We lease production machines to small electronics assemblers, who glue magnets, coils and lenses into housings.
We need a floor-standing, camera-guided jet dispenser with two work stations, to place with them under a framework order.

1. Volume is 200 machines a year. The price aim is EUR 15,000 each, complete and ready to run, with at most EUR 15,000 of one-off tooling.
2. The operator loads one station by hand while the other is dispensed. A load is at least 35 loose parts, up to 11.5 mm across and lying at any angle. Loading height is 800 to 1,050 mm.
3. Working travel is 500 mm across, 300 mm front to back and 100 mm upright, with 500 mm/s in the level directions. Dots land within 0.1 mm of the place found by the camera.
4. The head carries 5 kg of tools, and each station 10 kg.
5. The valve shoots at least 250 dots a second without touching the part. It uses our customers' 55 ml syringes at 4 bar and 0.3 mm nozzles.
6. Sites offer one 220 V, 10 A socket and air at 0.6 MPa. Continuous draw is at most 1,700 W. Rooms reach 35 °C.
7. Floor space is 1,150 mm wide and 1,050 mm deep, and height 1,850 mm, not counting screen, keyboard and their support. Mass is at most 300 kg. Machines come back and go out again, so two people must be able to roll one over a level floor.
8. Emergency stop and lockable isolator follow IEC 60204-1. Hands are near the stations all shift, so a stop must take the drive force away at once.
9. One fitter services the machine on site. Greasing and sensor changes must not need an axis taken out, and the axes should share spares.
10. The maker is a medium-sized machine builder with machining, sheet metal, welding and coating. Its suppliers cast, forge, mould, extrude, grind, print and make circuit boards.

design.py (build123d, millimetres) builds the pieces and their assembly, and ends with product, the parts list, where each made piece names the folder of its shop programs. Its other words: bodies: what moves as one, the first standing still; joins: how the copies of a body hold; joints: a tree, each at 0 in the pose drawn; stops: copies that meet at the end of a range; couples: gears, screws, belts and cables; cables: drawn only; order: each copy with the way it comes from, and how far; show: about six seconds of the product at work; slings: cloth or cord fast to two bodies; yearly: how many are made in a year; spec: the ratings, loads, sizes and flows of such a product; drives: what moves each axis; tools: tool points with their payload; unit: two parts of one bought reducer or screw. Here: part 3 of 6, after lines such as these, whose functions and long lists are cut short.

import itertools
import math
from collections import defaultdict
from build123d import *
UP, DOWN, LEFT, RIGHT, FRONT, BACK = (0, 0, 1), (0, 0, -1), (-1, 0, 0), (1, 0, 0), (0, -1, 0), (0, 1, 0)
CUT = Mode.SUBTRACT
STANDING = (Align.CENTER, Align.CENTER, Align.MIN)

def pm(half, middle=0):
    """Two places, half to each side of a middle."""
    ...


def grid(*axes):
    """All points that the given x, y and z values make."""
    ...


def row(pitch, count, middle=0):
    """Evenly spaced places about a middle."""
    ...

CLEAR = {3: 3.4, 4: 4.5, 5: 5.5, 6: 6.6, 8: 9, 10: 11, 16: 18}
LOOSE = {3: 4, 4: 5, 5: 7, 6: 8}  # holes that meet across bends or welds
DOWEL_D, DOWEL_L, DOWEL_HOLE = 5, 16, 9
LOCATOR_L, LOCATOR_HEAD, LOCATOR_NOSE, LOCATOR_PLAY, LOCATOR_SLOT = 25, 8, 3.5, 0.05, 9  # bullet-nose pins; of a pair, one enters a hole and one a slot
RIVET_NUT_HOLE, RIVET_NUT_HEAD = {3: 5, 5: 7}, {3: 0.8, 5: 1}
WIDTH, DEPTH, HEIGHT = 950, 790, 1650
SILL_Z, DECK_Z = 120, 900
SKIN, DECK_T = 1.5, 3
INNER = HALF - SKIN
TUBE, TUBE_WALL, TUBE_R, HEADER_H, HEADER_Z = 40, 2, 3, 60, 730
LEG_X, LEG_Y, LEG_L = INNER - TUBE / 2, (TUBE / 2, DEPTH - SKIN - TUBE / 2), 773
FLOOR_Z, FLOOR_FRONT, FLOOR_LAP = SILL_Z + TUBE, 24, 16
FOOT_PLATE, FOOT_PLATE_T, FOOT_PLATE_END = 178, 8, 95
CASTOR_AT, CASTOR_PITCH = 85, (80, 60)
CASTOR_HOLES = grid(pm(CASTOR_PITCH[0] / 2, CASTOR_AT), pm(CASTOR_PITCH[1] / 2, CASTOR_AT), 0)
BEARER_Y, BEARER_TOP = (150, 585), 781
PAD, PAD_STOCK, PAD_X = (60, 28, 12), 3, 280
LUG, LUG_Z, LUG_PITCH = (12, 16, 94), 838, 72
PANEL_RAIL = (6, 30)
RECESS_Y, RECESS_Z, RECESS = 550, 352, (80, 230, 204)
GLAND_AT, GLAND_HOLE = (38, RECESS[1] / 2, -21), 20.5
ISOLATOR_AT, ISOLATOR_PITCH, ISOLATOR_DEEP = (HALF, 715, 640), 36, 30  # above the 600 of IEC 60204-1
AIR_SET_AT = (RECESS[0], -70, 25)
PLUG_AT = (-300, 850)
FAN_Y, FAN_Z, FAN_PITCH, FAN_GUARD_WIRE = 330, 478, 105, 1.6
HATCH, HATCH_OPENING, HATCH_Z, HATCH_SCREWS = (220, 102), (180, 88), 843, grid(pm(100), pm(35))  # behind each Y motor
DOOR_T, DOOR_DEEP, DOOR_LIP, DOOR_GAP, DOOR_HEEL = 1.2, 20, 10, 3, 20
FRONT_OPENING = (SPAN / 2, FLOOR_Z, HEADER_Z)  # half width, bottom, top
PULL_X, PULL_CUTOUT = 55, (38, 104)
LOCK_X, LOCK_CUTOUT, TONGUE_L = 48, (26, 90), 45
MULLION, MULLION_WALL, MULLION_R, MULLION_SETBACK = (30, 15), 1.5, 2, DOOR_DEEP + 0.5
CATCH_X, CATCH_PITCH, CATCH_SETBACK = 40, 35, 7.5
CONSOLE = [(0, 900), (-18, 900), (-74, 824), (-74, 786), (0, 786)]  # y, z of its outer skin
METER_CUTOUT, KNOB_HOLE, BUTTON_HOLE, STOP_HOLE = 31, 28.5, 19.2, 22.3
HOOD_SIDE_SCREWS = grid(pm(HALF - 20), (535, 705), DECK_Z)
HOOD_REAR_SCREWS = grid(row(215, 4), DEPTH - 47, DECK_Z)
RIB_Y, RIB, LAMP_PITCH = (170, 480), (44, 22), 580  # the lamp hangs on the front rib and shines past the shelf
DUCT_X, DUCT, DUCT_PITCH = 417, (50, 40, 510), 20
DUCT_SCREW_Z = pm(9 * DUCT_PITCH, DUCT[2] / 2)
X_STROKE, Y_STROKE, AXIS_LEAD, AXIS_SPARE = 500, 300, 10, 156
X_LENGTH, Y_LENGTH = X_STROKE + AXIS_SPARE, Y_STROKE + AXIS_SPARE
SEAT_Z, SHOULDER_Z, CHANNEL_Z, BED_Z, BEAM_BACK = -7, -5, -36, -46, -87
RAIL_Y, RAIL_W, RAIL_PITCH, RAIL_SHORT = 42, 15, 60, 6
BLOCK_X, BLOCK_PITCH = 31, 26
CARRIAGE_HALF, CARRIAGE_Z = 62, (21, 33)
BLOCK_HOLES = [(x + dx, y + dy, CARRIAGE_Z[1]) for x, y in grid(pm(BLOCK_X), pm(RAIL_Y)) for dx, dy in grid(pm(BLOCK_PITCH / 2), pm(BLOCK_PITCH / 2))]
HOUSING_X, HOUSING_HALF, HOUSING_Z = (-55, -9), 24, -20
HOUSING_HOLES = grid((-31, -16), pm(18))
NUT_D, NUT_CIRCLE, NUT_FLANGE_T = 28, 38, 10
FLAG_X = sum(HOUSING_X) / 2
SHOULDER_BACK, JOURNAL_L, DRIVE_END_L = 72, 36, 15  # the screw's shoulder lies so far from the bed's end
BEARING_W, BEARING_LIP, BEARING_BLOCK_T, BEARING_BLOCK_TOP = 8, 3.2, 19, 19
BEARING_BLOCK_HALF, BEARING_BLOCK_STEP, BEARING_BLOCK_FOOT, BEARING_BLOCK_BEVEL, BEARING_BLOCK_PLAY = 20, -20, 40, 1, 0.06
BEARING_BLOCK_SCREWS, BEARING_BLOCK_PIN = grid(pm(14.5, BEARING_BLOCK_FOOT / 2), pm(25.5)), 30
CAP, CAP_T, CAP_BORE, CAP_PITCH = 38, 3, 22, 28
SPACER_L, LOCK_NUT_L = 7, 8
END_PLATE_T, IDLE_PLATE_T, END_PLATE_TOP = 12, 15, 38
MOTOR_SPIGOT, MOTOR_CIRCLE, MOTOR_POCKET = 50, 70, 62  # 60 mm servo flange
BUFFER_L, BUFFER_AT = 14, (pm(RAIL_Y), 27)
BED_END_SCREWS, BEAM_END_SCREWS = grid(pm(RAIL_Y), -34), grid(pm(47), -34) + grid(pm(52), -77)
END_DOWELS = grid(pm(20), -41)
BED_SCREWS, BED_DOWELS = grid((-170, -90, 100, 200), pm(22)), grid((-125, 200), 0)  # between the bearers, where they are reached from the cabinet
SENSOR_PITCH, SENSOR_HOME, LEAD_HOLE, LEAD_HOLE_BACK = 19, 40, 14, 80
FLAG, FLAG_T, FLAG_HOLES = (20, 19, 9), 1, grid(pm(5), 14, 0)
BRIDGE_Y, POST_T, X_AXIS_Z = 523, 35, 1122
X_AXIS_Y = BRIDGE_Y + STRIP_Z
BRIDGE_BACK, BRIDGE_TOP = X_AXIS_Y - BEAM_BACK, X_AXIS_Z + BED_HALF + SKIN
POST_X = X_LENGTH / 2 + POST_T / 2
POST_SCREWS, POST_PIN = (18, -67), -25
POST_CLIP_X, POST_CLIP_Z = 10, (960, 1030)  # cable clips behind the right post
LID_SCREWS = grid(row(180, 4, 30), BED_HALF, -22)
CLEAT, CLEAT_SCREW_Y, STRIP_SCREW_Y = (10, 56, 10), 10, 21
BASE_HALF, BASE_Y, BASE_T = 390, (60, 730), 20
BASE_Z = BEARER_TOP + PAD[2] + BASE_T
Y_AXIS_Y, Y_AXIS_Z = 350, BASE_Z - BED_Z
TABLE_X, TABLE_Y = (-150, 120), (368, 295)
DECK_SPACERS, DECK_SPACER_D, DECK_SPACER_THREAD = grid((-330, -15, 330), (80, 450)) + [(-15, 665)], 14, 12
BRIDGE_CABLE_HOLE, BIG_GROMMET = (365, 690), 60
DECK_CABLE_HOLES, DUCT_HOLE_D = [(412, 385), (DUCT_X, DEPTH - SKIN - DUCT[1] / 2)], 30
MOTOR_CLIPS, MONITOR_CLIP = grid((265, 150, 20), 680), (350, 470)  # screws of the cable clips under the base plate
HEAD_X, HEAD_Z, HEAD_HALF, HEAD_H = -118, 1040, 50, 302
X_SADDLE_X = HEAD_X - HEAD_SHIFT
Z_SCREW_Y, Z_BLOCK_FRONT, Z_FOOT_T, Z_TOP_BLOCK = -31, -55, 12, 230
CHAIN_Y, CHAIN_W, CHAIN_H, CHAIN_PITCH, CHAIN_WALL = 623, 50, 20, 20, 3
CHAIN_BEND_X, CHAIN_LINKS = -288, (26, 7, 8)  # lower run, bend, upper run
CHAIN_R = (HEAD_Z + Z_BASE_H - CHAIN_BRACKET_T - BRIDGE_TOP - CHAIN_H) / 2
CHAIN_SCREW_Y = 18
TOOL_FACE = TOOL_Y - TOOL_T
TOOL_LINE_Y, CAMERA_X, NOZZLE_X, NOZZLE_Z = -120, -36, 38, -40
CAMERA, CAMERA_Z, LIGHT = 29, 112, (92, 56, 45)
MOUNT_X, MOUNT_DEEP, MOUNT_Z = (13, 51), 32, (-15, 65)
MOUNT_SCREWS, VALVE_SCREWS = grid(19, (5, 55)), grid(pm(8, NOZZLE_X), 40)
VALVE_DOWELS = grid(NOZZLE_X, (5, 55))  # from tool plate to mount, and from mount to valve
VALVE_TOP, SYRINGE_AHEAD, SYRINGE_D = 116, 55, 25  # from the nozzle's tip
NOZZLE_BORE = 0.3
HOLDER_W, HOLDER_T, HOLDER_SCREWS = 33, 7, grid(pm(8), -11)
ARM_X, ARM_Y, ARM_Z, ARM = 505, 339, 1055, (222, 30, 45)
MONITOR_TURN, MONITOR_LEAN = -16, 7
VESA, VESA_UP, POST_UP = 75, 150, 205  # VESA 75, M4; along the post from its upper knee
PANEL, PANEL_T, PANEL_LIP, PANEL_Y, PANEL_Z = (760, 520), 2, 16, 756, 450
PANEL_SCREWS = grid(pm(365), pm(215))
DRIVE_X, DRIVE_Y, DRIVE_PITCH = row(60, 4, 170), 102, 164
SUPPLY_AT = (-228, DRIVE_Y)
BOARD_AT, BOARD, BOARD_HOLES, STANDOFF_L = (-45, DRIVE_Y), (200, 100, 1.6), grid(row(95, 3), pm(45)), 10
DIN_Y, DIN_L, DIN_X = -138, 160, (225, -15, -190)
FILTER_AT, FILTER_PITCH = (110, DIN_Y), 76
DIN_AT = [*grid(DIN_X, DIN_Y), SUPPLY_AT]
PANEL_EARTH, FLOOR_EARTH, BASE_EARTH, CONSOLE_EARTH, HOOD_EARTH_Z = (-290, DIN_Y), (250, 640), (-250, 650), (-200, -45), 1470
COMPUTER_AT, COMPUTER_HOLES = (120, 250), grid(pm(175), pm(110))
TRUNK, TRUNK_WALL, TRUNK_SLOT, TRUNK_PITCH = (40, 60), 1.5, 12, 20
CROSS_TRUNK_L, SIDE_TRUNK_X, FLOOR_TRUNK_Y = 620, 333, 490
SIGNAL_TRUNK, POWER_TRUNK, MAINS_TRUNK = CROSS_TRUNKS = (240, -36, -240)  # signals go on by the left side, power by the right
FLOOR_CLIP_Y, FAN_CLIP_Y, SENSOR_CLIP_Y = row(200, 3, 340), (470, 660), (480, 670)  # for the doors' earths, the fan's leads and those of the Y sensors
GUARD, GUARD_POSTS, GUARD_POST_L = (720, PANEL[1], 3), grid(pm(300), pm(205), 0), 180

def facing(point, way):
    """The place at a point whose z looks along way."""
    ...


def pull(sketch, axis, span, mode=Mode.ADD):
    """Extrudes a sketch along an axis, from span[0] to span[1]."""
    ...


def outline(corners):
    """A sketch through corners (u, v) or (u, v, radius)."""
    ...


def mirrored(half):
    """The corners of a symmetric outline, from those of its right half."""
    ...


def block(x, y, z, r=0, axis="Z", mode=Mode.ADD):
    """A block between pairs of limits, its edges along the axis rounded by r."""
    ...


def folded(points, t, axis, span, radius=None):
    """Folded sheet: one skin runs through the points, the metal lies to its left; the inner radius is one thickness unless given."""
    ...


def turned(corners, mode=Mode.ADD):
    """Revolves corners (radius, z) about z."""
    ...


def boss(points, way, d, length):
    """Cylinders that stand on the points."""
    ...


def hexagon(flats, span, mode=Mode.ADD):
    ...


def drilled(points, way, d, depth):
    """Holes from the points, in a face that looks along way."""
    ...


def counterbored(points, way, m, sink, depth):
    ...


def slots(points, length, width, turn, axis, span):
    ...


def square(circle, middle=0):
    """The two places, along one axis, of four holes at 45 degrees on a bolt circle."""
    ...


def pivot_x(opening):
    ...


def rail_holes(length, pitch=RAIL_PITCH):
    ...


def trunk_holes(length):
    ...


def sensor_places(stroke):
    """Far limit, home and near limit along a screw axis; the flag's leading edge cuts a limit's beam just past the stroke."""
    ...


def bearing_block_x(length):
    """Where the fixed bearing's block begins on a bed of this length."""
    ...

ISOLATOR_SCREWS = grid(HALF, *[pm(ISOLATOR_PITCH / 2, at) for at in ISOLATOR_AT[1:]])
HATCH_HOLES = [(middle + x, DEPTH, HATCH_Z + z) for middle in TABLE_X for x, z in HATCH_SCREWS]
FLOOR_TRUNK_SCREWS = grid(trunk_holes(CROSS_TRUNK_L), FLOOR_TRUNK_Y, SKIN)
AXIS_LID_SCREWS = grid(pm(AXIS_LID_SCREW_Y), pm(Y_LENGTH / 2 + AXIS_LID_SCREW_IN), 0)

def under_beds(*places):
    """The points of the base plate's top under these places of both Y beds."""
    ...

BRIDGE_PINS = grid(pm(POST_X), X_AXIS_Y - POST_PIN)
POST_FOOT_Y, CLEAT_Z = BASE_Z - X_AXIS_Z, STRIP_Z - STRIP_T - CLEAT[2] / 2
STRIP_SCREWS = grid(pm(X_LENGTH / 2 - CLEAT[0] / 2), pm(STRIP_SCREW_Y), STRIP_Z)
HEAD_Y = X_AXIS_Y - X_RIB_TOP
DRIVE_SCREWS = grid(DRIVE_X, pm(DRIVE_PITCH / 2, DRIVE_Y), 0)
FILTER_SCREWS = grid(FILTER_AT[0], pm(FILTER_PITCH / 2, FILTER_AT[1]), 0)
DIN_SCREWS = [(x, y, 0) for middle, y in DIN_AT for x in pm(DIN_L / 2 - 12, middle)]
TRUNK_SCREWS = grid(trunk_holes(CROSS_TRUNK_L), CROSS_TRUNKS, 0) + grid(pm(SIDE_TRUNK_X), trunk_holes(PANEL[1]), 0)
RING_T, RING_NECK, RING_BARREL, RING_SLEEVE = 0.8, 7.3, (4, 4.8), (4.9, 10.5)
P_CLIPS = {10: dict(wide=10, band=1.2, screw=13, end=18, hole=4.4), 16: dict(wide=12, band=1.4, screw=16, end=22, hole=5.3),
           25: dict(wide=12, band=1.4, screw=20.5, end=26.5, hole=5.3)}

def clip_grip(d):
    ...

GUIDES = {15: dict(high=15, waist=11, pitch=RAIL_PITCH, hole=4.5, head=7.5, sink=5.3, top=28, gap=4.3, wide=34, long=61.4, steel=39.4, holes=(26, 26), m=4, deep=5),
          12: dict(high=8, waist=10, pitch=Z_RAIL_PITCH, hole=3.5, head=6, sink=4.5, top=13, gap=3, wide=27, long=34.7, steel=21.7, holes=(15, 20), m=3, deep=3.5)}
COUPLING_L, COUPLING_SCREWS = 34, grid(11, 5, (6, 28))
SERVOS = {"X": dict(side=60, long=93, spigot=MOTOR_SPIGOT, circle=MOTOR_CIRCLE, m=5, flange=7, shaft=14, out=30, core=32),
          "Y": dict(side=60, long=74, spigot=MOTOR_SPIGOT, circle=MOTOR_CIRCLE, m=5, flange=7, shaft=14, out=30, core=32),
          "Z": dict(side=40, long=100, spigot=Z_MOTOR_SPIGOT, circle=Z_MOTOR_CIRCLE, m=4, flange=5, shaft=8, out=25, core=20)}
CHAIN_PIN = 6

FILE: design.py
def make_cable_chain():
    """Two side bands with a pair of crossbars at each link, about the centre of its bend."""
    lower, upper = CHAIN_PITCH * CHAIN_LINKS[0], CHAIN_PITCH * (CHAIN_LINKS[2] - 1)
    inside = CHAIN_W / 2 - CHAIN_WALL

    def band(half):
        with BuildSketch() as sketch:
            Circle(CHAIN_R + half)
            Circle(CHAIN_R - half, mode=CUT)
            split(bisect_by=Plane.YZ, keep=Keep.BOTTOM)
            for length, z in ((lower, -CHAIN_R), (upper, CHAIN_R)):
                with Locations((length / 2, z)):
                    Rectangle(length, 2 * half)
        return sketch.sketch

    joints = [Pos(CHAIN_PITCH * k, -CHAIN_R) for k in range(CHAIN_LINKS[0])] + [Pos(CHAIN_PITCH * k, CHAIN_R) for k in range(CHAIN_LINKS[2] - 1)]
    joints += [Rot(0, 0, 180 * k / CHAIN_LINKS[1]) * Pos(0, CHAIN_R) for k in range(1, CHAIN_LINKS[1])]
    with BuildPart() as chain:
        pull(band(CHAIN_H / 2), "Y", pm(CHAIN_W / 2))
        pull(band(CHAIN_H / 2 - CHAIN_WALL), "Y", pm(inside), CUT)
        for width, spans in ((8, [pm(inside)]), (1, [pm(0.5, y) for y in pm(CHAIN_W / 2 - 0.5)])):  # gaps between the crossbars, seams between the links
            with BuildSketch(mode=Mode.PRIVATE) as gaps:
                with Locations(*joints):
                    Rectangle(width, CHAIN_H + 2)
            for span in spans:
                pull(gaps.sketch, "Y", span, CUT)
        block((lower - CHAIN_PITCH, lower), pm(inside), (-CHAIN_R, 0), mode=CUT)  # the fixed end's bracket is open above
        drilled(grid(lower - CHAIN_PITCH / 2, pm(CHAIN_SCREW_Y), -CHAIN_R), UP, CLEAR[4], CHAIN_H)
        for side in (-1, 1):
            boss([(upper - CHAIN_PITCH / 2, side * CHAIN_W / 2, CHAIN_R)], (0, side, 0), CHAIN_PIN, 0.8)
    return chain.part


# ======== Bought tools
def make_camera():
    """29 mm industrial camera; its C-mount face lies on z = 0."""
    with BuildPart() as camera:
        block(pm(CAMERA / 2), pm(CAMERA / 2), (0, CAMERA), 3)
        drilled([(0, 0, 0)], DOWN, 25.4, 2.5)  # C-mount, 1 inch x 32
        drilled(grid(0, CAMERA / 2, pm(10, CAMERA / 2)), BACK, 3, 5)
        block(pm(6), pm(4), (CAMERA - 8, CAMERA), mode=CUT)
    return camera.part


def make_camera_plug():
    with BuildPart() as plug:
        block(pm(6), pm(4), (-8, 0))
        block(pm(9), pm(6), (0, 20), 2)
        turned([(0, 20), (5.5, 20), (3.5, 34), (0, 34)])
        boss([(-3, -9.5, 0)], UP, 9, 16)  # round trigger plug
    return plug.part


def make_lens():
    with BuildPart() as lens:
        turned([(0, 2.5), (12.7, 2.5), (12.7, 0), (14, 0), (14, -12), (15.5, -12), (15.5, -21), (14, -21), (14, -25), (16, -25), (16, -44), (15, -44), (15, -61), (12, -61), (11, -57), (0, -57)])
        with Locations((0, 0, -31)):  # ribs of the focus ring
            with PolarLocations(16, 30):
                Box(1, 1.2, 10, mode=CUT)
        boss(grid(0, -14, (-17, -40)), FRONT, 4, 7)  # iris and focus locks
    return lens.part


def make_coaxial_light():
    """Beam splitter under the lens, LED panel and fins to its left."""
    long, deep, high = LIGHT
    with BuildPart() as light:
        block((deep / 2 - long, deep / 2), pm(deep / 2), pm(high / 2), 2)
        block(pm(19), pm(19), pm(high / 2), 2, mode=CUT)
        for y in row(7, 4, 8):
            block((deep / 2 - long, deep / 2 - long + 5), pm(1.5, y), pm(high / 2), mode=CUT)
        drilled(grid(0, deep / 2, pm(10)), BACK, 4, 7.5)
        heads = [(deep / 2 - long + 9, -deep / 2, 12), (-20, -deep / 2, 17)]  # screws of its front cover
        boss(heads, FRONT, 5, 1.5)
        drilled([(x, y - 1.5, z) for x, y, z in heads], FRONT, 2, 1.2)
    return light.part


VALVE_Y, VALVE_GRIP = (-15, TOOL_FACE - MOUNT_DEEP - TOOL_LINE_Y), 10


def make_valve_body():
    """Air cylinder, needle and stroke screw of the jet valve, about the nozzle's tip."""
    with BuildPart() as body:
        block(pm(13), VALVE_Y, (22, VALVE_TOP), 2)
        turned([(0, VALVE_TOP), (4, VALVE_TOP), (4, VALVE_TOP + 12), (5.5, VALVE_TOP + 15), (5.5, VALVE_TOP + 36, 1), (0, VALVE_TOP + 36)])
        counterbored([(x - NOZZLE_X, VALVE_Y[0], z - NOZZLE_Z) for x, z in VALVE_SCREWS], FRONT, 3, VALVE_Y[1] - VALVE_Y[0] - VALVE_GRIP, VALVE_Y[1] - VALVE_Y[0])
        drilled([(x, y, VALVE_TOP) for x, y in HOLDER_SCREWS], UP, 3, 7)
        drilled([(x - NOZZLE_X, VALVE_Y[1], z - NOZZLE_Z) for x, z in VALVE_DOWELS], BACK, DOWEL_D, DOWEL_HOLE)
    return body.part


def make_valve_solenoid():
    with BuildPart() as solenoid:
        block((13, 25), (-10, 16), (30, 90), 2)
    return solenoid.part


def make_valve_fluid_block():
    """Heated seat, nozzle and feed arm with its Luer socket."""
    with BuildPart() as part:
        block(pm(12), pm(15), (5, 22), 2)
        turned([(0, 0), (1.5, 0), (4, 5), (0, 5)])
        block(pm(6), (-SYRINGE_AHEAD - 6, -10), (5, 15), 2)
        boss([(0, -SYRINGE_AHEAD, 15)], UP, 10, 11)
        drilled([(0, -SYRINGE_AHEAD, 26)], UP, 4, 8)
        drilled([(0, -SYRINGE_AHEAD, 26)], UP, 2.5, 18)
        drilled([(0, 1, 10)], BACK, 2, SYRINGE_AHEAD + 1)
        drilled([(0, 0, 0)], DOWN, NOZZLE_BORE, 10)
    return part.part


SYRINGE_L = 150


def make_syringe():
    wall, outer = SYRINGE_D / 2 - 1.2, SYRINGE_D / 2
    with BuildPart() as syringe:
        block(pm(22), pm(outer + 0.5), (SYRINGE_L - 3, SYRINGE_L), 8)
        Hole(wall, SYRINGE_L)
        turned([(1, 0), (2, 0), (2, 8), (5, 8), (5, 14), (outer, 22), (outer, SYRINGE_L), (wall, SYRINGE_L), (wall, 22.5), (1, 12)])
    return syringe.part


def make_syringe_fill():
    wall = SYRINGE_D / 2 - 1.2
    with BuildPart() as fill:
        turned([(0, 12), (1, 12), (wall, 22.5), (wall, 42), (0, 42)])
    return fill.part


def make_syringe_cap():
    """A quarter turn takes its two hooks under the syringe's flange."""
    with BuildPart() as cap:
        block(pm(27), pm(13), (-6.2, 7), 10)
        drilled([(0, 0, 0)], UP, 46.4, 3.2)
        block(pm(16), pm(13), (-6.2, 0), mode=CUT)
        turned([(0, -12), (SYRINGE_D / 2 - 1.2, -12), (SYRINGE_D / 2 - 1.2, 9), (4, 12), (3.5, 28), (0, 28)])
        Hole(1.25)
    return cap.part


def make_air_bulkhead():
    """Push-in bulkhead union M12; the panel's front lies on z = 0."""
    with BuildPart() as union:
        turned([(0, -16), (6, -16), (6, 0), (5.5, 0), (5.5, 8), (4, 8), (4, 9), (6, 9), (6, 10.5), (0, 10.5)])
        hexagon(14, (0, 4))
        Hole(1.5)
    return union.part


def make_round_connector():
    """GX12 keyed panel socket with its plug screwed on."""
    with BuildPart() as connector:
        turned([(0, -10), (6, -10), (6, 0), (7.5, 0), (7.5, 2), (6, 2), (6, 4), (7.5, 4), (7.5, 12), (5.5, 12), (5.5, 24), (3.5, 30), (0, 30)])
    return connector.part


# ======== Bought fittings
def make_foot_stud():
    """Levelling foot M16 x 100; the floor lies on z = 0."""
    with BuildPart() as stud:
        turned([(0, 12), (10, 12), (10, 26), (8, 26), (8, 139), (7, 140), (0, 140)])
        hexagon(24, (30, 40))
    return stud.part


def make_foot_base():
    with BuildPart() as base:
        turned([(0, 0), (41, 0, 2), (41, 13, 5), (17, 30, 3), (8, 30), (8, 26), (10, 26), (10, 12), (0, 12)])
    return base.part


CASTOR_AXLE, CASTOR_T, CASTOR_CROWN, CASTOR_HUB, CASTOR_SHEET = (-36, 0, -68), 3, -13, 40, 2.5


def make_castor_plate():
    with BuildPart() as plate:
        block(pm(50), pm(42.5), (-CASTOR_T, 0), 7.5)
        turned([(0, -CASTOR_T), (23, -CASTOR_T), (29.4, -7.5), (6, -7.5), (6, -15.7), (9, -15.7), (6, -18.7), (0, -18.7)])  # upper race and riveted king pin
        drilled([(0, 0, 0)], UP, 16, CASTOR_T / 2)
        drilled(grid(pm(CASTOR_PITCH[0] / 2), pm(CASTOR_PITCH[1] / 2), 0), UP, CLEAR[8], CASTOR_T)
    return plate.part


def make_castor_fork():
    (x, _, z), outside = CASTOR_AXLE, CASTOR_HUB / 2 + CASTOR_SHEET
    with BuildPart() as fork:
        folded([(outside, 2 * z), (outside, CASTOR_CROWN), (-outside, CASTOR_CROWN), (-outside, 2 * z)], CASTOR_SHEET, "X", pm(80), 1.5 * CASTOR_SHEET)
        with BuildSketch(Plane.XZ):
            with Locations((x, z)):
                Circle(13)
            with Locations((0, CASTOR_CROWN - 5)):
                Rectangle(64, 10)
            make_hull()
        extrude(amount=CASTOR_HUB, both=True, mode=Mode.INTERSECT)
        turned([(0, CASTOR_CROWN), (32, CASTOR_CROWN), (29.4, CASTOR_CROWN + 5), (0, CASTOR_CROWN + 5)])  # lower race
        drilled([(0, 0, 0)], UP, 12.2, 28)
        boss([(x, -outside - 8, z)], BACK, 10, 2 * outside + 16)
        for side in (-1, 1):  # the axle's head and nut
            with BuildSketch(facing((x, side * outside, z), (0, side, 0))):
                RegularPolygon(8, 6, major_radius=False)
            extrude(amount=6.5)
    return fork.part


def make_castor_wheel():
    half = [(5.1, 19.8), (11, 19.8), (11, 6), (26.4, 6), (26.4, 14.1), (30.4, 14.1), (30.4, 15), (40, 15, 4.8)]
    with BuildPart() as wheel:
        revolve(Pos(CASTOR_AXLE) * outline([*half, *[(c[0], -c[1], *c[2:]) for c in reversed(half)]]), axis=Axis(CASTOR_AXLE, BACK))
    return wheel.part


def barbs(half_wide, half_high, sheet):
    """Two catches that spring out behind a panel."""
    for side in (-1, 1):
        pull(outline([(side * (half_high - 0.5), -sheet), (side * (half_high + 0.5), -sheet), (side * (half_high - 0.5), -sheet - 6)]), "X", pm(half_wide))


def make_door_pull():
    wide, high = (size / 2 - 0.1 for size in PULL_CUTOUT)
    with BuildPart() as part:
        block(pm(wide + 4), pm(high + 4), (0, 2), 3)
        block(pm(wide), pm(high), (-16, 0), 2)
        barbs(8, PULL_CUTOUT[1] / 2, DOOR_T)
        block(pm(wide - 1.5), pm(high - 1.5), (-14.5, 2), 4, mode=CUT)
        block((wide - 9, wide), pm(high), (0, 2))  # finger lip
    return part.part


def make_magnetic_catch():
    with BuildPart() as catch:
        block(pm(23), (1, 14), (0, 3), 3)
        block(pm(12), (1, 14), (0, 13), 1, "Y")
        block(pm(10), (0, 1), (4, 11))  # poles
        slots(grid(pm(CATCH_PITCH / 2), CATCH_SETBACK), 6, 3.5, 90, "Z", (0, 3))
    return catch.part


LOCK_SPINDLE, TONGUE_Z = 30, pm(1.5, -MULLION_SETBACK - MULLION[1] - 2)


def make_lock_body():
    wide, high = (size / 2 - 0.1 for size in LOCK_CUTOUT)
    with BuildPart() as body:
        block(pm(wide + 3), pm(high + 4), (0, 3), 4)
        block(pm(wide), pm(high), (-16, 0), 2)
        boss([(0, LOCK_SPINDLE, 0)], DOWN, 22, -TONGUE_Z[1] - 0.1)
        barbs(6, LOCK_CUTOUT[1] / 2, DOOR_T)
        drilled([(0, LOCK_SPINDLE, 3)], UP, 10.1, 3 - TONGUE_Z[1])
    return body.part


def make_lock_handle():
    """An L-handle with room for the fingers behind it, and the keyhole in its hub."""
    with BuildPart() as handle:
        boss([(0, 0, 3.1)], UP, 22, 35)
        block(pm(8), (-85, 0), (28, 36), 6)
        block(pm(1), pm(4), (30, 39), mode=CUT)
        boss([(0, 0, 4)], DOWN, 10, 4 - TONGUE_Z[1])
        block(pm(3.5), pm(3.5), TONGUE_Z)
        drilled([(0, 0, TONGUE_Z[0])], DOWN, 5, 12)
    return handle.part


def make_lock_tongue():
    """Lies behind the mullion."""
    with BuildPart() as tongue:
        block((-9, TONGUE_L), pm(9), TONGUE_Z, 4)
        block(pm(3.55), pm(3.55), TONGUE_Z, mode=CUT)
    return tongue.part


def make_wiring_duct():
    wide, deep, high = DUCT
    with BuildPart() as duct:
        block(pm(wide / 2), (-deep, 0), (0, high))
        block(pm(wide / 2 - 1.5), (1.5 - deep, -1.5), (0, high), mode=CUT)
        slots(grid(2, row(DUCT_PITCH, 23, high / 2)), 30, 8, 0, "Y", (-deep, 1.5 - deep))
        drilled(grid(0, 0, DUCT_SCREW_Z), BACK, CLEAR[3], 1.5)
    return duct.part


TRUNK_BEAD = TRUNK[1] - 5


def make_trunking(length, junctions=()):
    """Slotted trunking along x, with a bead for its lid; its fingers are broken out where others join it."""
    half, top = TRUNK[0] / 2, TRUNK[1] - TRUNK_WALL
    with BuildPart() as trunking:
        pull(outline(mirrored([(half, 0), (half, TRUNK_BEAD), (half + 0.5, TRUNK_BEAD), (half, top), (half - TRUNK_WALL, top), (half - TRUNK_WALL, TRUNK_WALL)])), "X", pm(length / 2))
        with Locations(*grid(row(TRUNK_PITCH, length // TRUNK_PITCH - 1), 0, 10)):
            Box(TRUNK_SLOT, 2 * TRUNK[0], top, align=STANDING, mode=CUT)
        for x in junctions:
            block(pm(half + 2, x), pm(TRUNK[0]), (10, top), mode=CUT)
        drilled(grid(trunk_holes(length), 0, 0), DOWN, LOOSE[4], TRUNK_WALL)
    return trunking.part


def make_trunking_lid(length):
    half, high = TRUNK[0] / 2, TRUNK[1]
    with BuildPart() as lid:
        pull(outline(mirrored([(half + 0.5, high - TRUNK_WALL), (half + 0.5, TRUNK_BEAD), (half, TRUNK_BEAD), (half + 0.5, TRUNK_BEAD - 2),
                               (half + 2, TRUNK_BEAD - 2), (half + 2, high)])), "X", pm(length / 2))
    return lid.part


def make_fan_frame():
    with BuildPart() as frame:
        for z in ((0, 4), (21, 25)):
            block(pm(60), pm(60), z, 6)
        Cylinder(59.8, 25, align=STANDING)
        Hole(57.8)
        boss([(0, 0, 25)], DOWN, 42, 3.4)
        block(pm(59), pm(2), (21.6, 25))
        block(pm(2), pm(59), (21.6, 25))
        drilled(grid(pm(FAN_PITCH / 2), pm(FAN_PITCH / 2), 25), UP, 4.3, 25)
    return frame.part


def make_fan_rotor():
    with BuildPart() as rotor:
        boss([(0, 0, 2)], UP, 42, 19.6)
        with Locations(*[Rot(0, 0, 360 / 7 * k) * Pos(36, 0, 12) * Rot(42, 0, 0) for k in range(7)]):
            Box(36, 22, 1.2)
    return rotor.part


def make_fan_guard():
    with BuildPart() as guard:
        with BuildSketch():
            for radius in reversed(row(7, 8, 32)):
                Circle(radius)
                Circle(radius - FAN_GUARD_WIRE, mode=CUT)
            for turn in pm(45):
                Rectangle(FAN_PITCH * math.sqrt(2), 2 * FAN_GUARD_WIRE, rotation=turn)
            with GridLocations(FAN_PITCH, FAN_PITCH, 2, 2):
                Circle(4.5)
                Circle(CLEAR[4] / 2, mode=CUT)
        extrude(amount=FAN_GUARD_WIRE)
    return guard.part


def make_cable_gland():
    with BuildPart() as gland:
        turned([(0, -9), (10, -9), (10, 8), (12, 8), (12, 22, 5), (0, 22)])
        hexagon(24, (0, 5))
        Hole(5)
    return gland.part


def make_mains_plug():
    with BuildPart() as plug:
        block((0, 40), pm(18), (0, 24), 6)
        for y, z in ((-7, 7), (7, 7), (0, 17)):
            block((40, 58), pm(0.8, y), pm(3, z))
    return plug.part


def isolator_holes(z):
    return grid(pm(ISOLATOR_PITCH / 2), pm(ISOLATOR_PITCH / 2), z)


def make_isolator():
    """The switch behind the wall, whose face lies on z = 0."""
    with BuildPart() as isolator:
        block(pm(21.5), pm(21.5), (-SKIN - ISOLATOR_DEEP, -SKIN), 4)
        drilled(isolator_holes(-SKIN), UP, 4, 12)
        drilled([(0, 0, -SKIN)], UP, 6, 6)
    return isolator.part


def make_isolator_front():
    with BuildPart() as front:
        block(pm(24), pm(24), (0, 5), 3)
        turned([(0, -7), (2.9, -7), (2.9, 0), (14.5, 0), (14.5, 8.3), (0, 8.3)])
        block(pm(4), pm(17), (8, 25), 3)
        turned([(18, 5), (20, 5), (20, 22), (18, 22)])  # collar
        drilled([(24, 0, 15)], RIGHT, 8, 48)  # in OFF a padlock passes through collar and knob
        counterbored(isolator_holes(5), UP, 4, 2.5, 5)
    return front.part


def make_air_set():
    """Filter regulator with shut-off knob, gauge and bowl; its outlet passes through the wall behind it."""
    with BuildPart() as air:
        block(pm(34), pm(10), (0, 2), 3)
        block(pm(20), pm(20), (2, 44), 4)
        boss([(0, 20, 23)], BACK, 30, 42)
        boss([(0, -20, 23)], FRONT, 34, 62)
        boss([(0, 0, 44)], UP, 36, 12)
        boss([(-16, 12, 28)], LEFT, 13, 24)
        boss([(0, 0, 0)], DOWN, 14, 20)
        drilled(grid(pm(27), 0, 2), UP, CLEAR[5], 2)
    return air.part


# ======== Bought controls
def make_pressure_meter():
    half = METER_CUTOUT / 2 - 0.1
    with BuildPart() as meter:
        block(pm(18), pm(18), (0, 7), 3)
        block(pm(half), pm(half), (-26, 0), 1)
        barbs(6, METER_CUTOUT / 2, SKIN)
        block(pm(12), (-2, 13), (6, 7), mode=CUT)
        boss(grid(row(9, 3), -10, 7), UP, 6, 1)
    return meter.part


def make_meter_display():
    with BuildPart() as display:
        block(pm(12), (-2, 13), (6, 7))
    return display.part


def make_regulator():
    with BuildPart() as regulator:
        turned([(0, -SKIN), (14, -SKIN), (14, 7), (12.5, 7), (12.5, 26, 3), (0, 26)])
        block(pm(17), pm(17), (-38, -SKIN), 4)
    return regulator.part


def make_button_body():
    with BuildPart() as body:
        turned([(0, -30), (8.5, -30), (8.5, -16), (9.5, -16), (9.5, 0), (11, 0), (11, 1), (10, 2), (7.3, 2), (7.3, -4), (0, -4)])
        for x in row(4.75, 3):
            block(pm(0.25, x), pm(1.4), (-37, -30))
    return body.part


def make_button_cap():
    with BuildPart() as cap:
        turned([(0, -1.5), (7.25, -1.5), (7.25, 2.3, 0.5), (0, 2.3)])
    return cap.part


def make_stop_body():
    with BuildPart() as body:
        turned([(0, -20), (10.4, -20), (11, -19), (11, -17), (10.5, -17), (10.5, -15), (11, -15), (11, 0), (20, 0), (20, 1.5), (14.75, 2), (14.75, 11, 2), (7, 11), (7, 0), (0, 0)])
    return body.part

def make_stop_head():
    with BuildPart() as head:
        turned([(0, 5), (6.95, 5), (6.95, 16), (12, 16), (16, 21), (16, 31, 3), (0, 34)])
    return head.part


def make_stop_contacts():
    with BuildPart() as contacts:
        block(pm(14), pm(19), (-47, -14), 2)
        turned([(0, -20), (11, -20), (11, -17), (10.5, -17), (10.5, -16), (11, -15), (11, -14), (0, -14)], CUT)  # clips into the stem's groove
    return contacts.part


def make_heater_controller():
    with BuildPart() as box:
        block(pm(35), (0, 135), (3, 80), 3, "Y")
        boss(grid(pm(25), (15, 120), 0), UP, 12, 3)
        block(pm(24), (-4, 0), (26, 74), 2, "Y")
        block(pm(19), (-4, -3), (44, 69), mode=CUT)
        block(pm(9), (-3, 0), (7, 19), 1, "Y")
    return box.part


def make_hood_lamp():
    with BuildPart() as lamp:
        block(pm(LAMP_PITCH / 2 + 8), pm(12), (0, 3), 3)
        block(pm(LAMP_PITCH / 2 - 10), pm(14), (0, 24), 8, "X")
        drilled(grid(pm(LAMP_PITCH / 2), 0, 3), UP, LOOSE[3], 3)
    return lamp.part


def screen(margin, z, mode=Mode.ADD):
    """The 338 x 270 lit area of a 17 inch panel, and a margin round it."""
    block(pm(169 + margin), pm(135 + margin, 3), z, mode=mode)


def make_monitor():
    """17 inch, about the middle of its VESA face."""
    with BuildPart() as monitor:
        block(pm(186), pm(156), (20, 42), 10)
        fillet(monitor.faces().sort_by(Axis.Z)[-1].edges(), 3)
        block(pm(150), pm(110), (0, 20), 25)
        for x in row(9, 5):  # menu buttons under the bezel
            block(pm(4, x), (-160, -156), (29, 38), 1, "Y")
        screen(0, (40, 42), CUT)
        screen(6.5, (39, 40), CUT)  # room for the glass behind the bezel
        drilled(grid(pm(VESA / 2), pm(VESA / 2), 0), DOWN, 4, 9)
        for x in (-95, -72):  # power and video plugs
            block(pm(8, x), (-185, -110), (3, 17), 3, "Y")
    return monitor.part


def make_monitor_screen():
    with BuildPart() as glass:
        screen(5, (39, 40))
    return glass.part


def make_keyboard():
    with BuildPart() as keyboard:
        pull(outline([(-62, 0, 2), (62, 0, 2), (62, 21, 2), (-62, 12, 2)]), "X", pm(158))
        with Locations(Pos(0, 0, 16) * Rot(4, 0, 0)):
            with GridLocations(19, 19, 16, 6):
                Box(15, 15, 6, align=STANDING)
    return keyboard.part


def make_mouse():
    with BuildPart() as mouse:
        for z, x, long, wide in ((0, 0, 50, 28), (12, 0, 52, 30), (26, 3, 42, 25), (35, 6, 24, 15), (38, 7, 8, 5)):
            with BuildSketch(Plane((x, 0, z))):
                Ellipse(long, wide)
        loft()
        block((-55, -5), pm(0.4), (22, 40), mode=CUT)  # between its buttons
        boss([(-26, -3, 26)], BACK, 18, 6)  # wheel
    return mouse.part


def make_servo_drive():
    with BuildPart() as drive:
        block(pm(20), pm(DRIVE_PITCH / 2 + 6), (0, 3), 3)
        block(pm(20), pm(75), (3, 130))
        for z in row(12, 8, 60):  # heat sink
            block((12, 20), pm(75), pm(4, z), mode=CUT)
        for y in row(36, 4):  # mains, motor, encoder and control plugs, from below
            block(pm(9), pm(14, y), (130, 148), 2)
        block((-18, -8), (-80, -75), (95, 115), 1, "Y")  # safe torque off plug
        drilled(grid(0, pm(DRIVE_PITCH / 2), 3), UP, LOOSE[4], 3)
    return drive.part


def make_mains_filter():
    with BuildPart() as part:
        block(pm(12), pm(FILTER_PITCH / 2 + 6), (0, 3), 4)
        block(pm(25), pm(31), (0, 36), 3)
        drilled(grid(0, pm(FILTER_PITCH / 2), 3), UP, LOOSE[4], 3)
    return part.part


def make_din_rail():  # EN 60715, 35 x 7.5
    with BuildPart() as rail:
        pull(outline(mirrored([(13.5, 0), (13.5, 6.5), (17.5, 6.5), (17.5, 7.5), (12.5, 7.5), (12.5, 1)])), "X", pm(DIN_L / 2))
        drilled(grid(pm(DIN_L / 2 - 12), 0, 1), UP, LOOSE[4], 1)
    return rail.part


def make_din_device(wide, high, deep, poles):
    """Switchgear that clips on the DIN rail, with a row of terminals above and below its nose."""
    with BuildPart() as device:
        pull(outline(mirrored([(17.5, 7.5), (17.5, 6.5), (17, 6.5), (18, 3), (high / 2, 3), (high / 2, deep - 18), (22, deep - 18), (22, deep)])), "X", pm(wide / 2))
        drilled(grid(row(wide / poles, poles), pm(high / 2 - 7), deep - 18), UP, 5, 4)
    return device.part


def make_computer():
    """Wall-mount industrial computer with the motion card; its sockets look to the rear."""
    with BuildPart() as computer:
        block(pm(185), pm(130), (0, 2), 5)
        block(pm(165), pm(140), (0, 170), 3, "Y")
        slots(grid(row(14, 12, -50), 85), 110, 6, 90, "Y", (-140, -138))
        for x in row(30, 10):
            block(pm(8, x), (140, 160), (60, 120), 2, "Y")
        drilled([(x, y, 2) for x, y in COMPUTER_HOLES], UP, CLEAR[6], 2)
    return computer.part


# ======== Where each copy sits, what it moves with, what joins it, and when it goes in
PLACES, BODIES, JOINS = defaultdict(list), defaultdict(list, frame=[]), []
HERE = Location()
ALONG = Plane((0, 0, 0), x_dir=BACK, z_dir=RIGHT).location  # a turned part with its z toward an axis's motor
AGAINST = Plane((0, 0, 0), x_dir=FRONT, z_dir=LEFT).location
FLIPPED, TURNED = Rot(180, 0, 0), Rot(0, 0, 90)
X_AXIS = Plane((0, X_AXIS_Y, X_AXIS_Z), x_dir=RIGHT, z_dir=FRONT).location
Y_AXES = [Pos(x, Y_AXIS_Y, Y_AXIS_Z) * Rot(0, 0, 90) for x in TABLE_X]
HEAD = Pos(HEAD_X, HEAD_Y, HEAD_Z)
NOZZLE = HEAD * Pos(NOZZLE_X, TOOL_LINE_Y, NOZZLE_Z)
PANEL_FACE = facing((0, PANEL_Y, PANEL_Z), FRONT)
RECESS_MOUTH = Pos(-INNER, RECESS_Y, RECESS_Z)
MONITOR = Pos(ARM_X + ARM[0], ARM_Y, 0) * Rot(0, 0, MONITOR_TURN)
REAR = Pos(0, DEPTH, 0) * Rot(0, 0, 180)  # the hood's back, seen from behind
EARTHS = {"panel": PANEL_FACE * Pos(*PANEL_EARTH) * TURNED, "cabinet": Pos(*FLOOR_EARTH, FLOOR_Z + SKIN), "base": facing((*BASE_EARTH, BASE_Z - BASE_T), DOWN) * Rot(0, 0, -90),
          "console": Pos(*CONSOLE_EARTH, CONSOLE[-1][1] + SKIN) * Rot(0, 0, 90), "hood": facing((DUCT_X, DEPTH - SKIN, HOOD_EARTH_Z), FRONT) * Rot(0, 0, -90)}
DOOR_EARTH = Plane((DOOR_T - DOOR_HEEL, 0, 0), x_dir=UP, z_dir=RIGHT).location
DOOR_LEAD_X, FAN_LEAD_Z = pivot_x(FRONT_OPENING) - DOOR_HEEL, PANEL_Z + 2 * TRUNK_PITCH
Z_SHOULDER = Z_TOP_BLOCK + BEARING_LIP
X_THREAD, Y_THREAD, Z_THREAD = X_LENGTH - SHOULDER_BACK + 1, Y_LENGTH - SHOULDER_BACK + 1, Z_SHOULDER - Z_FOOT_T + 1


def spot(frame, *point):
    return [round(v, 3) for v in (frame * Pos(*point)).position]


def heading(frame, way):
    return [round(v, 6) for v in (frame * Pos(*way)).position - frame.position]


def last(piece, back=0):
    """The name of the newest copy of a piece."""
    return f"{piece}-{len(PLACES[piece]) - back}"


def put(piece, places, way, frame=HERE, body="frame", travel=80, **joins):
    """One step of assembly. Places and way are given in the frame. weld=, press= ... name what each new copy is joined to: a list has an entry for each copy."""
    names = []
    for k, place in enumerate(places if isinstance(places, list) else [places]):
        PLACES[piece].append(frame * place)
        names.append(last(piece))
        for kind, others in joins.items():
            others = others[k] if isinstance(others, list) else others
            JOINS.extend([names[-1], other, kind] for other in ([others] if isinstance(others, str) else others))
    BODIES[body] += names
    return {"put": names, "from": heading(frame, way), "travel": travel}


def fix(piece, points, way, frame=HERE, body="frame", lift=0, travel=30, **joins):
    """Screws and the like that go in along their own axis; they seat lift above the points."""
    return put(piece, [facing(p, way) * Pos(0, 0, lift) for p in points], way, frame, body, travel, **joins)


def winding(step, *moves):
    """A step whose way in has corners: further moves, from its place outward."""
    return {"put": step["put"], "path": [[step["travel"] * v for v in step["from"]], *map(list, moves)]}


def unit(*steps):
    """The parts of a bought unit go in together."""
    return {**steps[0], "put": [name for step in steps for name in step["put"]]}


def group(name, steps, way, frame=HERE, travel=150):
    """Built aside, then put in as one."""
    return [{"group": name, "steps": steps}, {"put": ["@" + name], "from": heading(frame, way), "travel": travel}]


def dowels(points, way, into, frame=HERE, body="frame"):
    """Each two points take a round pin and a diamond pin, which is relieved toward the round one."""
    diamonds = [Plane(b, x_dir=Vector(a) - Vector(b), z_dir=way).location * Pos(0, 0, -DOWEL_L / 2) for a, b in zip(points[::2], points[1::2])]
    return [fix("Dowel", points[::2], way, frame, body, -DOWEL_L / 2, press=into), put("Diamond pin", diamonds, way, frame, body, 30, glue=into)]


def earth_stud(place, sheet, into, body="frame"):
    """Pressed in from the far side of a sheet; the place lies on its near face, which is masked from the coat."""
    return put("Earth stud", Pos(0, 0, -sheet), DOWN, place, body, 30, press=into)


def earth_tag(place, body="frame", holder="Nylon-insert nut M5"):
    """The end of an earth lead, which leaves along the place's x."""
    washer, ring, sleeve, nut = [put(piece, Pos(0, 0, z), UP, place, body, 30) for piece, z in (("Serrated washer", 0), ("Ring terminal", 1), ("Ring terminal sleeve", 1), (holder, 1 + RING_T))]
    return [washer, unit(ring, sleeve), nut]


def p_clips(piece, d, screw, places, body="frame"):
    """The places are those of the screws."""
    return [put(piece, [place * Pos(-P_CLIPS[d]["screw"], 0) for place in places], heading(places[0], UP), body=body, travel=30),
            put(screw, [place * Pos(0, 0, clip_grip(d)) for place in places], heading(places[0], UP), body=body, travel=30)]


def trunking(piece, length, places, frame):
    """Screwed down, wired, and then closed."""
    return [step for place in places for step in (put(piece, place, UP, frame), fix("Button screw M4x8", grid(trunk_holes(length), 0, TRUNK_WALL), UP, frame * place, travel=70),
                                                  put(f"{piece} lid", place, UP, frame, snap=last(piece)))]


def servo(axis, place, frame, on, rotor):
    parts = [(f"{axis} servo stator", on), (f"{axis} servo rotor", rotor), (f"{axis} servo encoder", on)] + [("Z servo brake", on)] * (axis == "Z")
    return unit(*[put(piece, HERE, DOWN, frame * place, body) for piece, body in parts])


def bearing(piece, place, way, frame, on, turns, **joins):
    return unit(put(f"{piece} inner ring", place, way, frame, turns, **joins), put(f"{piece} outer ring", place, way, frame, on))


def cabinet_steps():
    legs = [("Frame leg-1", "Frame leg-2"), ("Frame leg-3", "Frame leg-4")]  # left and right, front first
    front, rear = zip(*legs)
    middle, low, high = sum(LEG_Y) / 2, SILL_Z + TUBE / 2, HEADER_Z + HEADER_H / 2
    corners = [Pos(x, y, SILL_Z - FOOT_PLATE_T) * Rot(0, 0, turn) for (x, y), turn in zip(grid(pm(LEG_X), LEG_Y), (0, 270, 90, 180))]
    computer = [(COMPUTER_AT[0] + x, COMPUTER_AT[1] + y, FLOOR_Z) for x, y in COMPUTER_HOLES]
    steps = [put("Door sill", Pos(0, LEG_Y[0], low), UP),
             put("Frame leg", [Pos(x, y, SILL_Z + LEG_L / 2) for x, y in grid(pm(LEG_X), LEG_Y)], UP, weld=["Door sill-1", (), "Door sill-1", ()]),
             put("Lower side tube", [Pos(x, middle, low) for x in pm(LEG_X)], DOWN, weld=legs),
             put("Cross tube", Pos(0, LEG_Y[1], low), DOWN, weld=rear),
             *group("floor", [put("Cabinet floor", Pos(0, 0, FLOOR_Z), UP, weld=("Door sill-1", "Cross tube-1", "Lower side tube-1", "Lower side tube-2")),
                              fix("Clinch nut M5", computer, DOWN, press="Cabinet floor-1"), fix("Clinch nut M4", FLOOR_TRUNK_SCREWS, DOWN, Pos(0, 0, FLOOR_Z), lift=SKIN, press="Cabinet floor-1"),
                              earth_stud(EARTHS["cabinet"], SKIN, "Cabinet floor-1")], UP, travel=LEG_L),
             put("Header", [Pos(0, y, high) for y in LEG_Y], UP, travel=200, weld=[front, rear]),
             put("Upper side tube", [Pos(x, middle, high) for x in pm(LEG_X)], UP, travel=200, weld=legs),
             put("Cross tube", [Pos(0, y, BEARER_TOP - TUBE / 2) for y in BEARER_Y], UP, weld=("Upper side tube-1", "Upper side tube-2")),
             put("Base pad", [Pos(x, y, BEARER_TOP) for x, y in grid(pm(PAD_X), BEARER_Y)], UP, weld=["Cross tube-2", "Cross tube-3"] * 2),
             put("Panel rail", [Pos(0, PANEL_Y + PANEL_T + PANEL_RAIL[0] / 2, z) for z in pm(PANEL_SCREWS[-1][1], PANEL_Z)], BACK, weld=rear),
             put("Console lug", [Pos(x, -LUG[1] / 2, LUG_Z) for x in pm(INNER - LUG[0] / 2)], FRONT, weld=list(front))]
    for k, corner in enumerate(corners):
        tubes = (f"Lower side tube-{k // 2 + 1}", "Cross tube-1" if k % 2 else "Door sill-1", f"Frame leg-{k + 1}")
        steps += group(f"foot plate {k + 1}", [put("Foot plate", corner, UP, weld=tubes), put("Weld nut M16", corner * Pos(0, 0, FOOT_PLATE_T), UP, weld=last("Foot plate"))], DOWN)
    for side, skin in enumerate(("Left skin", "Right skin")):
        parts = [put(skin, HERE, UP, weld=(*legs[side], f"Lower side tube-{side + 1}", f"Upper side tube-{side + 1}")),
                 fix("Clinch nut M5", HOOD_SIDE_SCREWS[2 * side:2 * side + 2], DOWN, lift=DECK_T + SKIN, press=last(skin))]
        if not side:
            parts += [put("Recess box", RECESS_MOUTH, RIGHT, weld="Left skin-1"),
                      fix("Clinch nut M5", grid(RECESS[0], pm(27, AIR_SET_AT[1]), AIR_SET_AT[2]), RIGHT, RECESS_MOUTH, lift=SKIN, press="Recess box-1")]
        steps += group(skin.lower(), parts, RIGHT if side else LEFT)
    steps += group("back skin", [put("Back skin", HERE, UP, weld=(*rear, "Cross tube-1", "Header-2")),
                                 fix("Clinch nut M5", HOOD_REAR_SCREWS, DOWN, lift=DECK_T + SKIN, press="Back skin-1"),
                                 fix("Clinch nut M4", HATCH_HOLES, FRONT, lift=SKIN, press="Back skin-1")], BACK)
    for k, (corner, trail) in enumerate(zip(corners, (125, 200, 325, 250)), 1):
        castor, foot = corner * Pos(CASTOR_AT, CASTOR_AT), corner * Pos(0, 0, FOOT_PLATE_T - SILL_Z)
        fork = castor * Rot(0, 0, trail)
        steps += [unit(put("Castor plate", castor, DOWN), put("Castor fork", fork, DOWN, body=f"castor fork {k}"),
                       put("Castor wheel", fork, DOWN, body=f"castor wheel {k}")),
                  *[winding(fix("Hexagon bolt M8x12", [(x, y, z)], DOWN, corner, lift=CASTOR_T, travel=13), heading(corner, (1.2 * (x - CASTOR_AT), 1.2 * (y - CASTOR_AT), 0)), (0, 0, -90))
                    for x, y, z in CASTOR_HOLES],
                  put("Foot lock nut", corner * FLIPPED, DOWN),
                  unit(put("Foot stud", foot, DOWN), put("Foot base", foot, DOWN))]
    return steps


def electrics_steps():
    face, on_board = PANEL_FACE, [(BOARD_AT[0] + x, BOARD_AT[1] + y, 0) for x, y in BOARD_HOLES]
    board_z, fan_holes = STANDOFF_L - PANEL_T, grid(-INNER, pm(FAN_PITCH / 2, FAN_Y), pm(FAN_PITCH / 2, FAN_Z))
    fan, clips = facing((-INNER, FAN_Y, FAN_Z), RIGHT), grid(0, BEARER_Y, BEARER_TOP - TUBE)
    panel = [put("Electrical panel", HERE, UP, face),
             put("Board standoff", [Pos(x, y, -PANEL_T) for x, y, _ in on_board], DOWN, face, press="Electrical panel-1"),
             fix("Clinch nut M4", DRIVE_SCREWS + FILTER_SCREWS + DIN_SCREWS + TRUNK_SCREWS, DOWN, face, lift=PANEL_T, press="Electrical panel-1"),
             earth_stud(EARTHS["panel"], PANEL_T, "Electrical panel-1"), *earth_tag(EARTHS["panel"]),
             put("Guard stud", [Pos(x, y, -PANEL_T) for x, y, _ in GUARD_POSTS], DOWN, face, press="Electrical panel-1"),
             *trunking("Cross trunking", CROSS_TRUNK_L, [Pos(0, y) for y in CROSS_TRUNKS], face),
             *trunking("Side trunking", PANEL[1], [Pos(x, 0) * TURNED for x in pm(SIDE_TRUNK_X)], face),
             put("Servo drive", [Pos(x, DRIVE_Y) for x in DRIVE_X], UP, face),
             put("Mains filter", Pos(*FILTER_AT), UP, face),
             fix("Button screw M4x8", DRIVE_SCREWS + FILTER_SCREWS, UP, face, lift=3),
             put("DIN rail", [Pos(*at) for at in DIN_AT], UP, face),
             fix("Button screw M4x8", DIN_SCREWS, UP, face, lift=1),
             put("Circuit breaker", Pos(DIN_X[0], DIN_Y), UP, face, snap="DIN rail-1"),
             put("Contactor", Pos(DIN_X[1] + 28, DIN_Y), UP, face, snap="DIN rail-2"),
             put("Safety relay", Pos(DIN_X[1] - 35, DIN_Y), UP, face, snap="DIN rail-2"),
             put("Terminal block", Pos(DIN_X[2], DIN_Y), UP, face, snap="DIN rail-3"),
             put("Power supply", Pos(*SUPPLY_AT), UP, face, snap="DIN rail-4"),
             put("Interface board", Pos(*BOARD_AT, board_z), UP, face),
             fix("Button screw M3x6", on_board, UP, face, lift=board_z + BOARD[2]),
             fix("Guard post", GUARD_POSTS, UP, face)]
    return [fix("Cable gland", [GLAND_AT], FRONT, RECESS_MOUTH),
            winding(fix("Gland nut", [GLAND_AT], BACK, RECESS_MOUTH, lift=SKIN), (200, 0, 0), (0, -DEPTH, 0)),
            put("Mains plug", Pos(*PLUG_AT), UP),
            *group("electrical panel", panel, FRONT, travel=800),
            fix("Button screw M5x10", [(x, y, 0) for x, y in PANEL_SCREWS], UP, face),
            unit(put("Fan frame", fan, RIGHT), put("Fan rotor", fan, RIGHT)),
            fix("Button screw M4x10", fan_holes, LEFT, lift=SKIN),
            fix("Nut M4", fan_holes, RIGHT, lift=4, travel=8),
            put("Fan guard", fan * Pos(0, 0, 25), RIGHT), fix("Button screw M4x10", fan_holes, RIGHT, lift=25 + FAN_GUARD_WIRE), fix("Nut M4", fan_holes, LEFT, lift=-21, travel=6),
            winding(fix("Lead clip", grid(-INNER, FAN_CLIP_Y, FAN_LEAD_Z), RIGHT, travel=70, glue="Left skin-1"), (0, -DEPTH, 0)),
            put("Lead clip", [Pos(x, y, FLOOR_Z + SKIN) * TURNED for x, y in grid(pm(DOOR_LEAD_X), FLOOR_CLIP_Y)], UP, glue="Cabinet floor-1"),
            fix("Isolator front", [ISOLATOR_AT], RIGHT), put("Isolator", facing(ISOLATOR_AT, RIGHT), LEFT, travel=40),
            fix("Button screw M4x12", ISOLATOR_SCREWS, RIGHT, lift=2.5),
            *earth_tag(EARTHS["cabinet"]),
            fix("Rivet nut M5", clips, DOWN, crimp=["Cross tube-2", "Cross tube-3"]),
            *p_clips("Loom clip", 16, "Button screw M5x16", [facing(p, DOWN) * Pos(0, 0, RIVET_NUT_HEAD[5]) for p in clips]),
            put("Air set", Pos(*AIR_SET_AT) * AGAINST, LEFT, RECESS_MOUTH, travel=130),
            fix("Button screw M5x10", grid(RECESS[0], pm(27, AIR_SET_AT[1]), AIR_SET_AT[2]), LEFT, RECESS_MOUTH, lift=2)]


def computer_steps():
    return [put("Panel guard", Pos(0, 0, GUARD_POST_L), UP, PANEL_FACE, travel=650), fix("Button screw M5x10", GUARD_POSTS, UP, PANEL_FACE, lift=GUARD_POST_L + GUARD[2]),
            *trunking("Cross trunking", CROSS_TRUNK_L, [Pos(0, FLOOR_TRUNK_Y, FLOOR_Z + SKIN)], HERE),
            put("Computer", Pos(*COMPUTER_AT, FLOOR_Z + SKIN), FRONT, travel=450),
            fix("Button screw M5x10", [(COMPUTER_AT[0] + x, COMPUTER_AT[1] + y, FLOOR_Z + SKIN) for x, y in COMPUTER_HOLES], UP, lift=2)]


def screw_axis_steps(axis, frame, moves, at):
    """Builds the X bridge or a Y unit on its bed; the saddle stands at x = at."""
    bridge, turns = axis == "X", f"{moves} screw"
    stroke = X_STROKE if bridge else Y_STROKE
    length = stroke + AXIS_SPARE
    end, shoulder, start = length / 2, length / 2 - SHOULDER_BACK, bearing_block_x(length)
    bed, idle, driven = ("X beam", "Left post", "Right post") if bridge else ("Y bed", "Y idle plate", "Y motor plate")
    end_screws, end_screw, grip = (BEAM_END_SCREWS, "Cap screw M8x35", 22) if bridge else (BED_END_SCREWS, "Cap screw M6x20", 8)
    saddle, rings, flag = frame * Pos(at, 0, 0), shoulder + 2 * BEARING_W, Pos(FLAG_X, 0, HOUSING_Z) * FLIPPED
    steps = [put(bed, HERE, UP, frame),
             put(f"{axis} rail", [Pos(0, y, SEAT_Z) for y in pm(RAIL_Y)], UP, frame),
             fix("Cap screw M4x16", grid(rail_holes(length - RAIL_SHORT), pm(RAIL_Y), SEAT_Z), UP, frame, lift=GUIDES[15]["high"] - GUIDES[15]["sink"]),
             *[put(f"{axis} rail block", [Pos(x, y, SEAT_Z) * Rot(0, 0, 180 * (x < 0)) for y in pm(RAIL_Y)], LEFT, saddle, moves, length) for x in (BLOCK_X, -BLOCK_X)],
             put("Slot sensor", [Pos(x, 0, CHANNEL_Z) for x in sensor_places(stroke)], UP, frame),
             fix("Button screw M3x8", grid(sensor_places(stroke), pm(SENSOR_PITCH / 2), CHANNEL_Z), UP, frame, lift=3),
             fix("Lead clip", grid(row(100, stroke // 100 - 1, -40), 0, CHANNEL_Z), UP, frame, travel=60, glue=last(bed)),
             put("Diamond pin", Pos(start + BEARING_BLOCK_PIN, 0, CHANNEL_Z - DOWEL_L / 2) * TURNED, UP, frame, travel=60, glue=last(bed))]
    steps += group(turns, [
        unit(put(f"{axis} ball screw", Pos(shoulder, 0, 0) * AGAINST, UP, frame, turns), put(f"{axis} ball nut", Pos(HOUSING_X[0], 0, 0) * ALONG, UP, saddle, moves)),
        put("Nut housing", HERE, RIGHT, saddle, moves, length),
        fix("Cap screw M5x20", grid(HOUSING_X[0], square(NUT_CIRCLE), square(NUT_CIRCLE)), LEFT, saddle, moves, NUT_FLANGE_T),
        put("Sensor flag", flag, DOWN, saddle, moves),
        fix("Button screw M3x6, thread lock", FLAG_HOLES, UP, saddle * flag, moves, FLAG_T),
        put("Bearing block", Pos(start, 0, 0), RIGHT, frame),
        *[bearing("Fixed bearing", Pos(x, 0, 0) * ALONG, RIGHT, frame, "frame", turns) for x in (shoulder, shoulder + BEARING_W)],
        fix("Bearing cap", [(rings, 0, 0)], RIGHT, frame, travel=60),
        fix("Cap screw M4x12", grid(rings, pm(CAP_PITCH / 2), pm(CAP_PITCH / 2)), RIGHT, frame, lift=CAP_T),
        fix("Bearing spacer", [(rings, 0, 0)], RIGHT, frame, turns, travel=60),
        fix("Lock nut M12", [(rings, 0, 0)], RIGHT, frame, turns, SPACER_L, 60),
        bearing("Floating bearing", Pos(-end - 1, 0, 0) * AGAINST, LEFT, frame, "frame", turns, press=last(f"{axis} ball screw")),  # a push fit behind a circlip
        fix("Circlip 10", [(-end - 1, 0, 0)], LEFT, frame, turns, BEARING_W, snap=last(f"{axis} ball screw"))], UP, frame)
    steps += [fix("Cap screw M5x25, thread lock", [(start + x, y, BEARING_BLOCK_STEP) for x, y in BEARING_BLOCK_SCREWS], UP, frame, travel=70),
              put(f"{axis} saddle", HERE, UP, saddle, moves),
              fix("Cap screw M4x12", BLOCK_HOLES, UP, saddle, moves, -4.5),
              fix("Cap screw M5x16", [(x, y, CARRIAGE_Z[1]) for x, y in HOUSING_HOLES], UP, saddle, moves, -5.5)]
    for plate, x, out, inward in ((idle, -end, LEFT, RIGHT), (driven, end, RIGHT, LEFT)):
        steps += [*dowels([(x, y, z) for y, z in END_DOWELS], out, last(bed), frame),
                  put(plate, Pos(x, 0, 0), out, frame),
                  fix(end_screw, [(x, y, z) for y, z in end_screws], out, frame, lift=grip, travel=60),
                  fix("Buffer", grid(x, *BUFFER_AT), inward, frame, travel=12)]
    coupling = Pos(shoulder + JOURNAL_L + 0.5, 0, 0) * ALONG
    steps += [put("Coupling", coupling, RIGHT, frame, turns, clamp=last(f"{axis} ball screw")),
              servo(axis, Pos(end + END_PLATE_T, 0, 0) * AGAINST * Rot(0, 0, 180 if bridge else -90), frame, "frame", turns),
              fix("Cap screw M5x16", grid(end + END_PLATE_T, square(MOTOR_CIRCLE), square(MOTOR_CIRCLE)), RIGHT, frame, lift=SERVOS[axis]["flange"], travel=110),
              fix("Cap screw M3x10", COUPLING_SCREWS, BACK, frame * coupling, turns)]
    JOINS.append([last("Coupling"), last(f"{axis} servo rotor"), "clamp"])
    return steps


def base_steps():
    base = Pos(0, 0, BASE_Z)

    def below(points, turn):
        return [facing((x, y, BASE_Z - BASE_T), DOWN) * Rot(0, 0, turn) for x, y in points]

    steps = [*group("base plate", [put("Base plate", base, UP), *earth_tag(EARTHS["base"], holder="Button screw M5x10"),
                                   *p_clips("Loom clip", 16, "Button screw M5x10", below(MOTOR_CLIPS, 90) + below([MONITOR_CLIP], 180)),
                                   put("Lead clip", below(grid(TABLE_X, SENSOR_CLIP_Y), 90), DOWN, glue="Base plate-1")], UP),
             fix("Cap screw M10x20", grid(pm(PAD_X), BEARER_Y, 0), UP, base, lift=-11),
             *dowels(under_beds(*BED_DOWELS), UP, "Base plate-1", base)]
    for frame, y, table in zip(Y_AXES, TABLE_Y, ("left table", "right table")):
        parts = screw_axis_steps("Y", frame, table, y - Y_AXIS_Y)
        steps += [*group(f"{table} unit", parts, UP), winding(fix("Cap screw M6x30", [(x, y, BED_Z - BASE_T) for x, y in BED_SCREWS], DOWN, frame, travel=120), (0, -DEPTH, 0))]
    steps += [fix("Motor hatch", grid(TABLE_X, DEPTH, HATCH_Z), BACK), fix("Button screw M4x8", HATCH_HOLES, BACK, lift=SKIN)]
    steps += group("deck", [put("Deck", Pos(0, 0, DECK_Z), UP),
                            put("Clinch stud M5", [Pos(x, y, DECK_Z) * FLIPPED for x, y in DECK_SPACERS], UP, press="Deck-1"),
                            put("Deck spacer", [Pos(x, y, BASE_Z) for x, y in DECK_SPACERS], DOWN),
                            fix("Large grommet", [(*BRIDGE_CABLE_HOLE, DECK_Z)], UP, snap="Deck-1"),
                            *[fix(piece, [(*place, DECK_Z)], UP, snap="Deck-1") for piece, place in zip(("Monitor grommet", "Deck grommet"), DECK_CABLE_HOLES)]], UP)
    steps.append(winding(fix("Cap screw M5x30", [(x, y, -BASE_T) for x, y in DECK_SPACERS], DOWN, base, travel=120), (0, -DEPTH, 0)))
    for lid in [Pos(x, Y_AXIS_Y, DECK_Z) for x in TABLE_X]:
        steps += [put("Axis lid", lid, UP), fix("Countersunk screw M3x10", AXIS_LID_SCREWS, UP, lid)]
    bridge = [*screw_axis_steps("X", X_AXIS, "carriage", X_SADDLE_X),
              fix("Locating pin", [(x, y, BASE_Z) for x, y in BRIDGE_PINS], DOWN, lift=LOCATOR_HEAD - LOCATOR_L, press=["Left post-1", "Right post-1"])]
    for cleat in (Pos(-X_LENGTH / 2, 0, CLEAT_Z), Pos(X_LENGTH / 2, 0, CLEAT_Z) * Rot(0, 0, 180)):
        bridge += [put("Strip cleat", cleat, UP, X_AXIS), fix("Cap screw M3x10", grid(CLEAT[0], pm(CLEAT_SCREW_Y), 0), RIGHT, X_AXIS * cleat, lift=-5)]
    bridge += [put("Cover strip", HERE, UP, X_AXIS), fix("Button screw M3x8", STRIP_SCREWS, UP, X_AXIS),
               put("Beam lid", HERE, BACK, X_AXIS), fix("Button screw M4x8", LID_SCREWS, BACK, X_AXIS, lift=SKIN)]
    return [*steps, *group("bridge", bridge, UP),
            winding(fix("Cap screw M8x35", grid(pm(POST_X), [X_AXIS_Y - z for z in POST_SCREWS], -BASE_T), DOWN, base, travel=120), (0, -DEPTH, 0)),
            *p_clips("Post clip", 25, "Button screw M5x10", [facing((X_LENGTH / 2 + POST_CLIP_X, BRIDGE_BACK, z), BACK) for z in POST_CLIP_Z])]
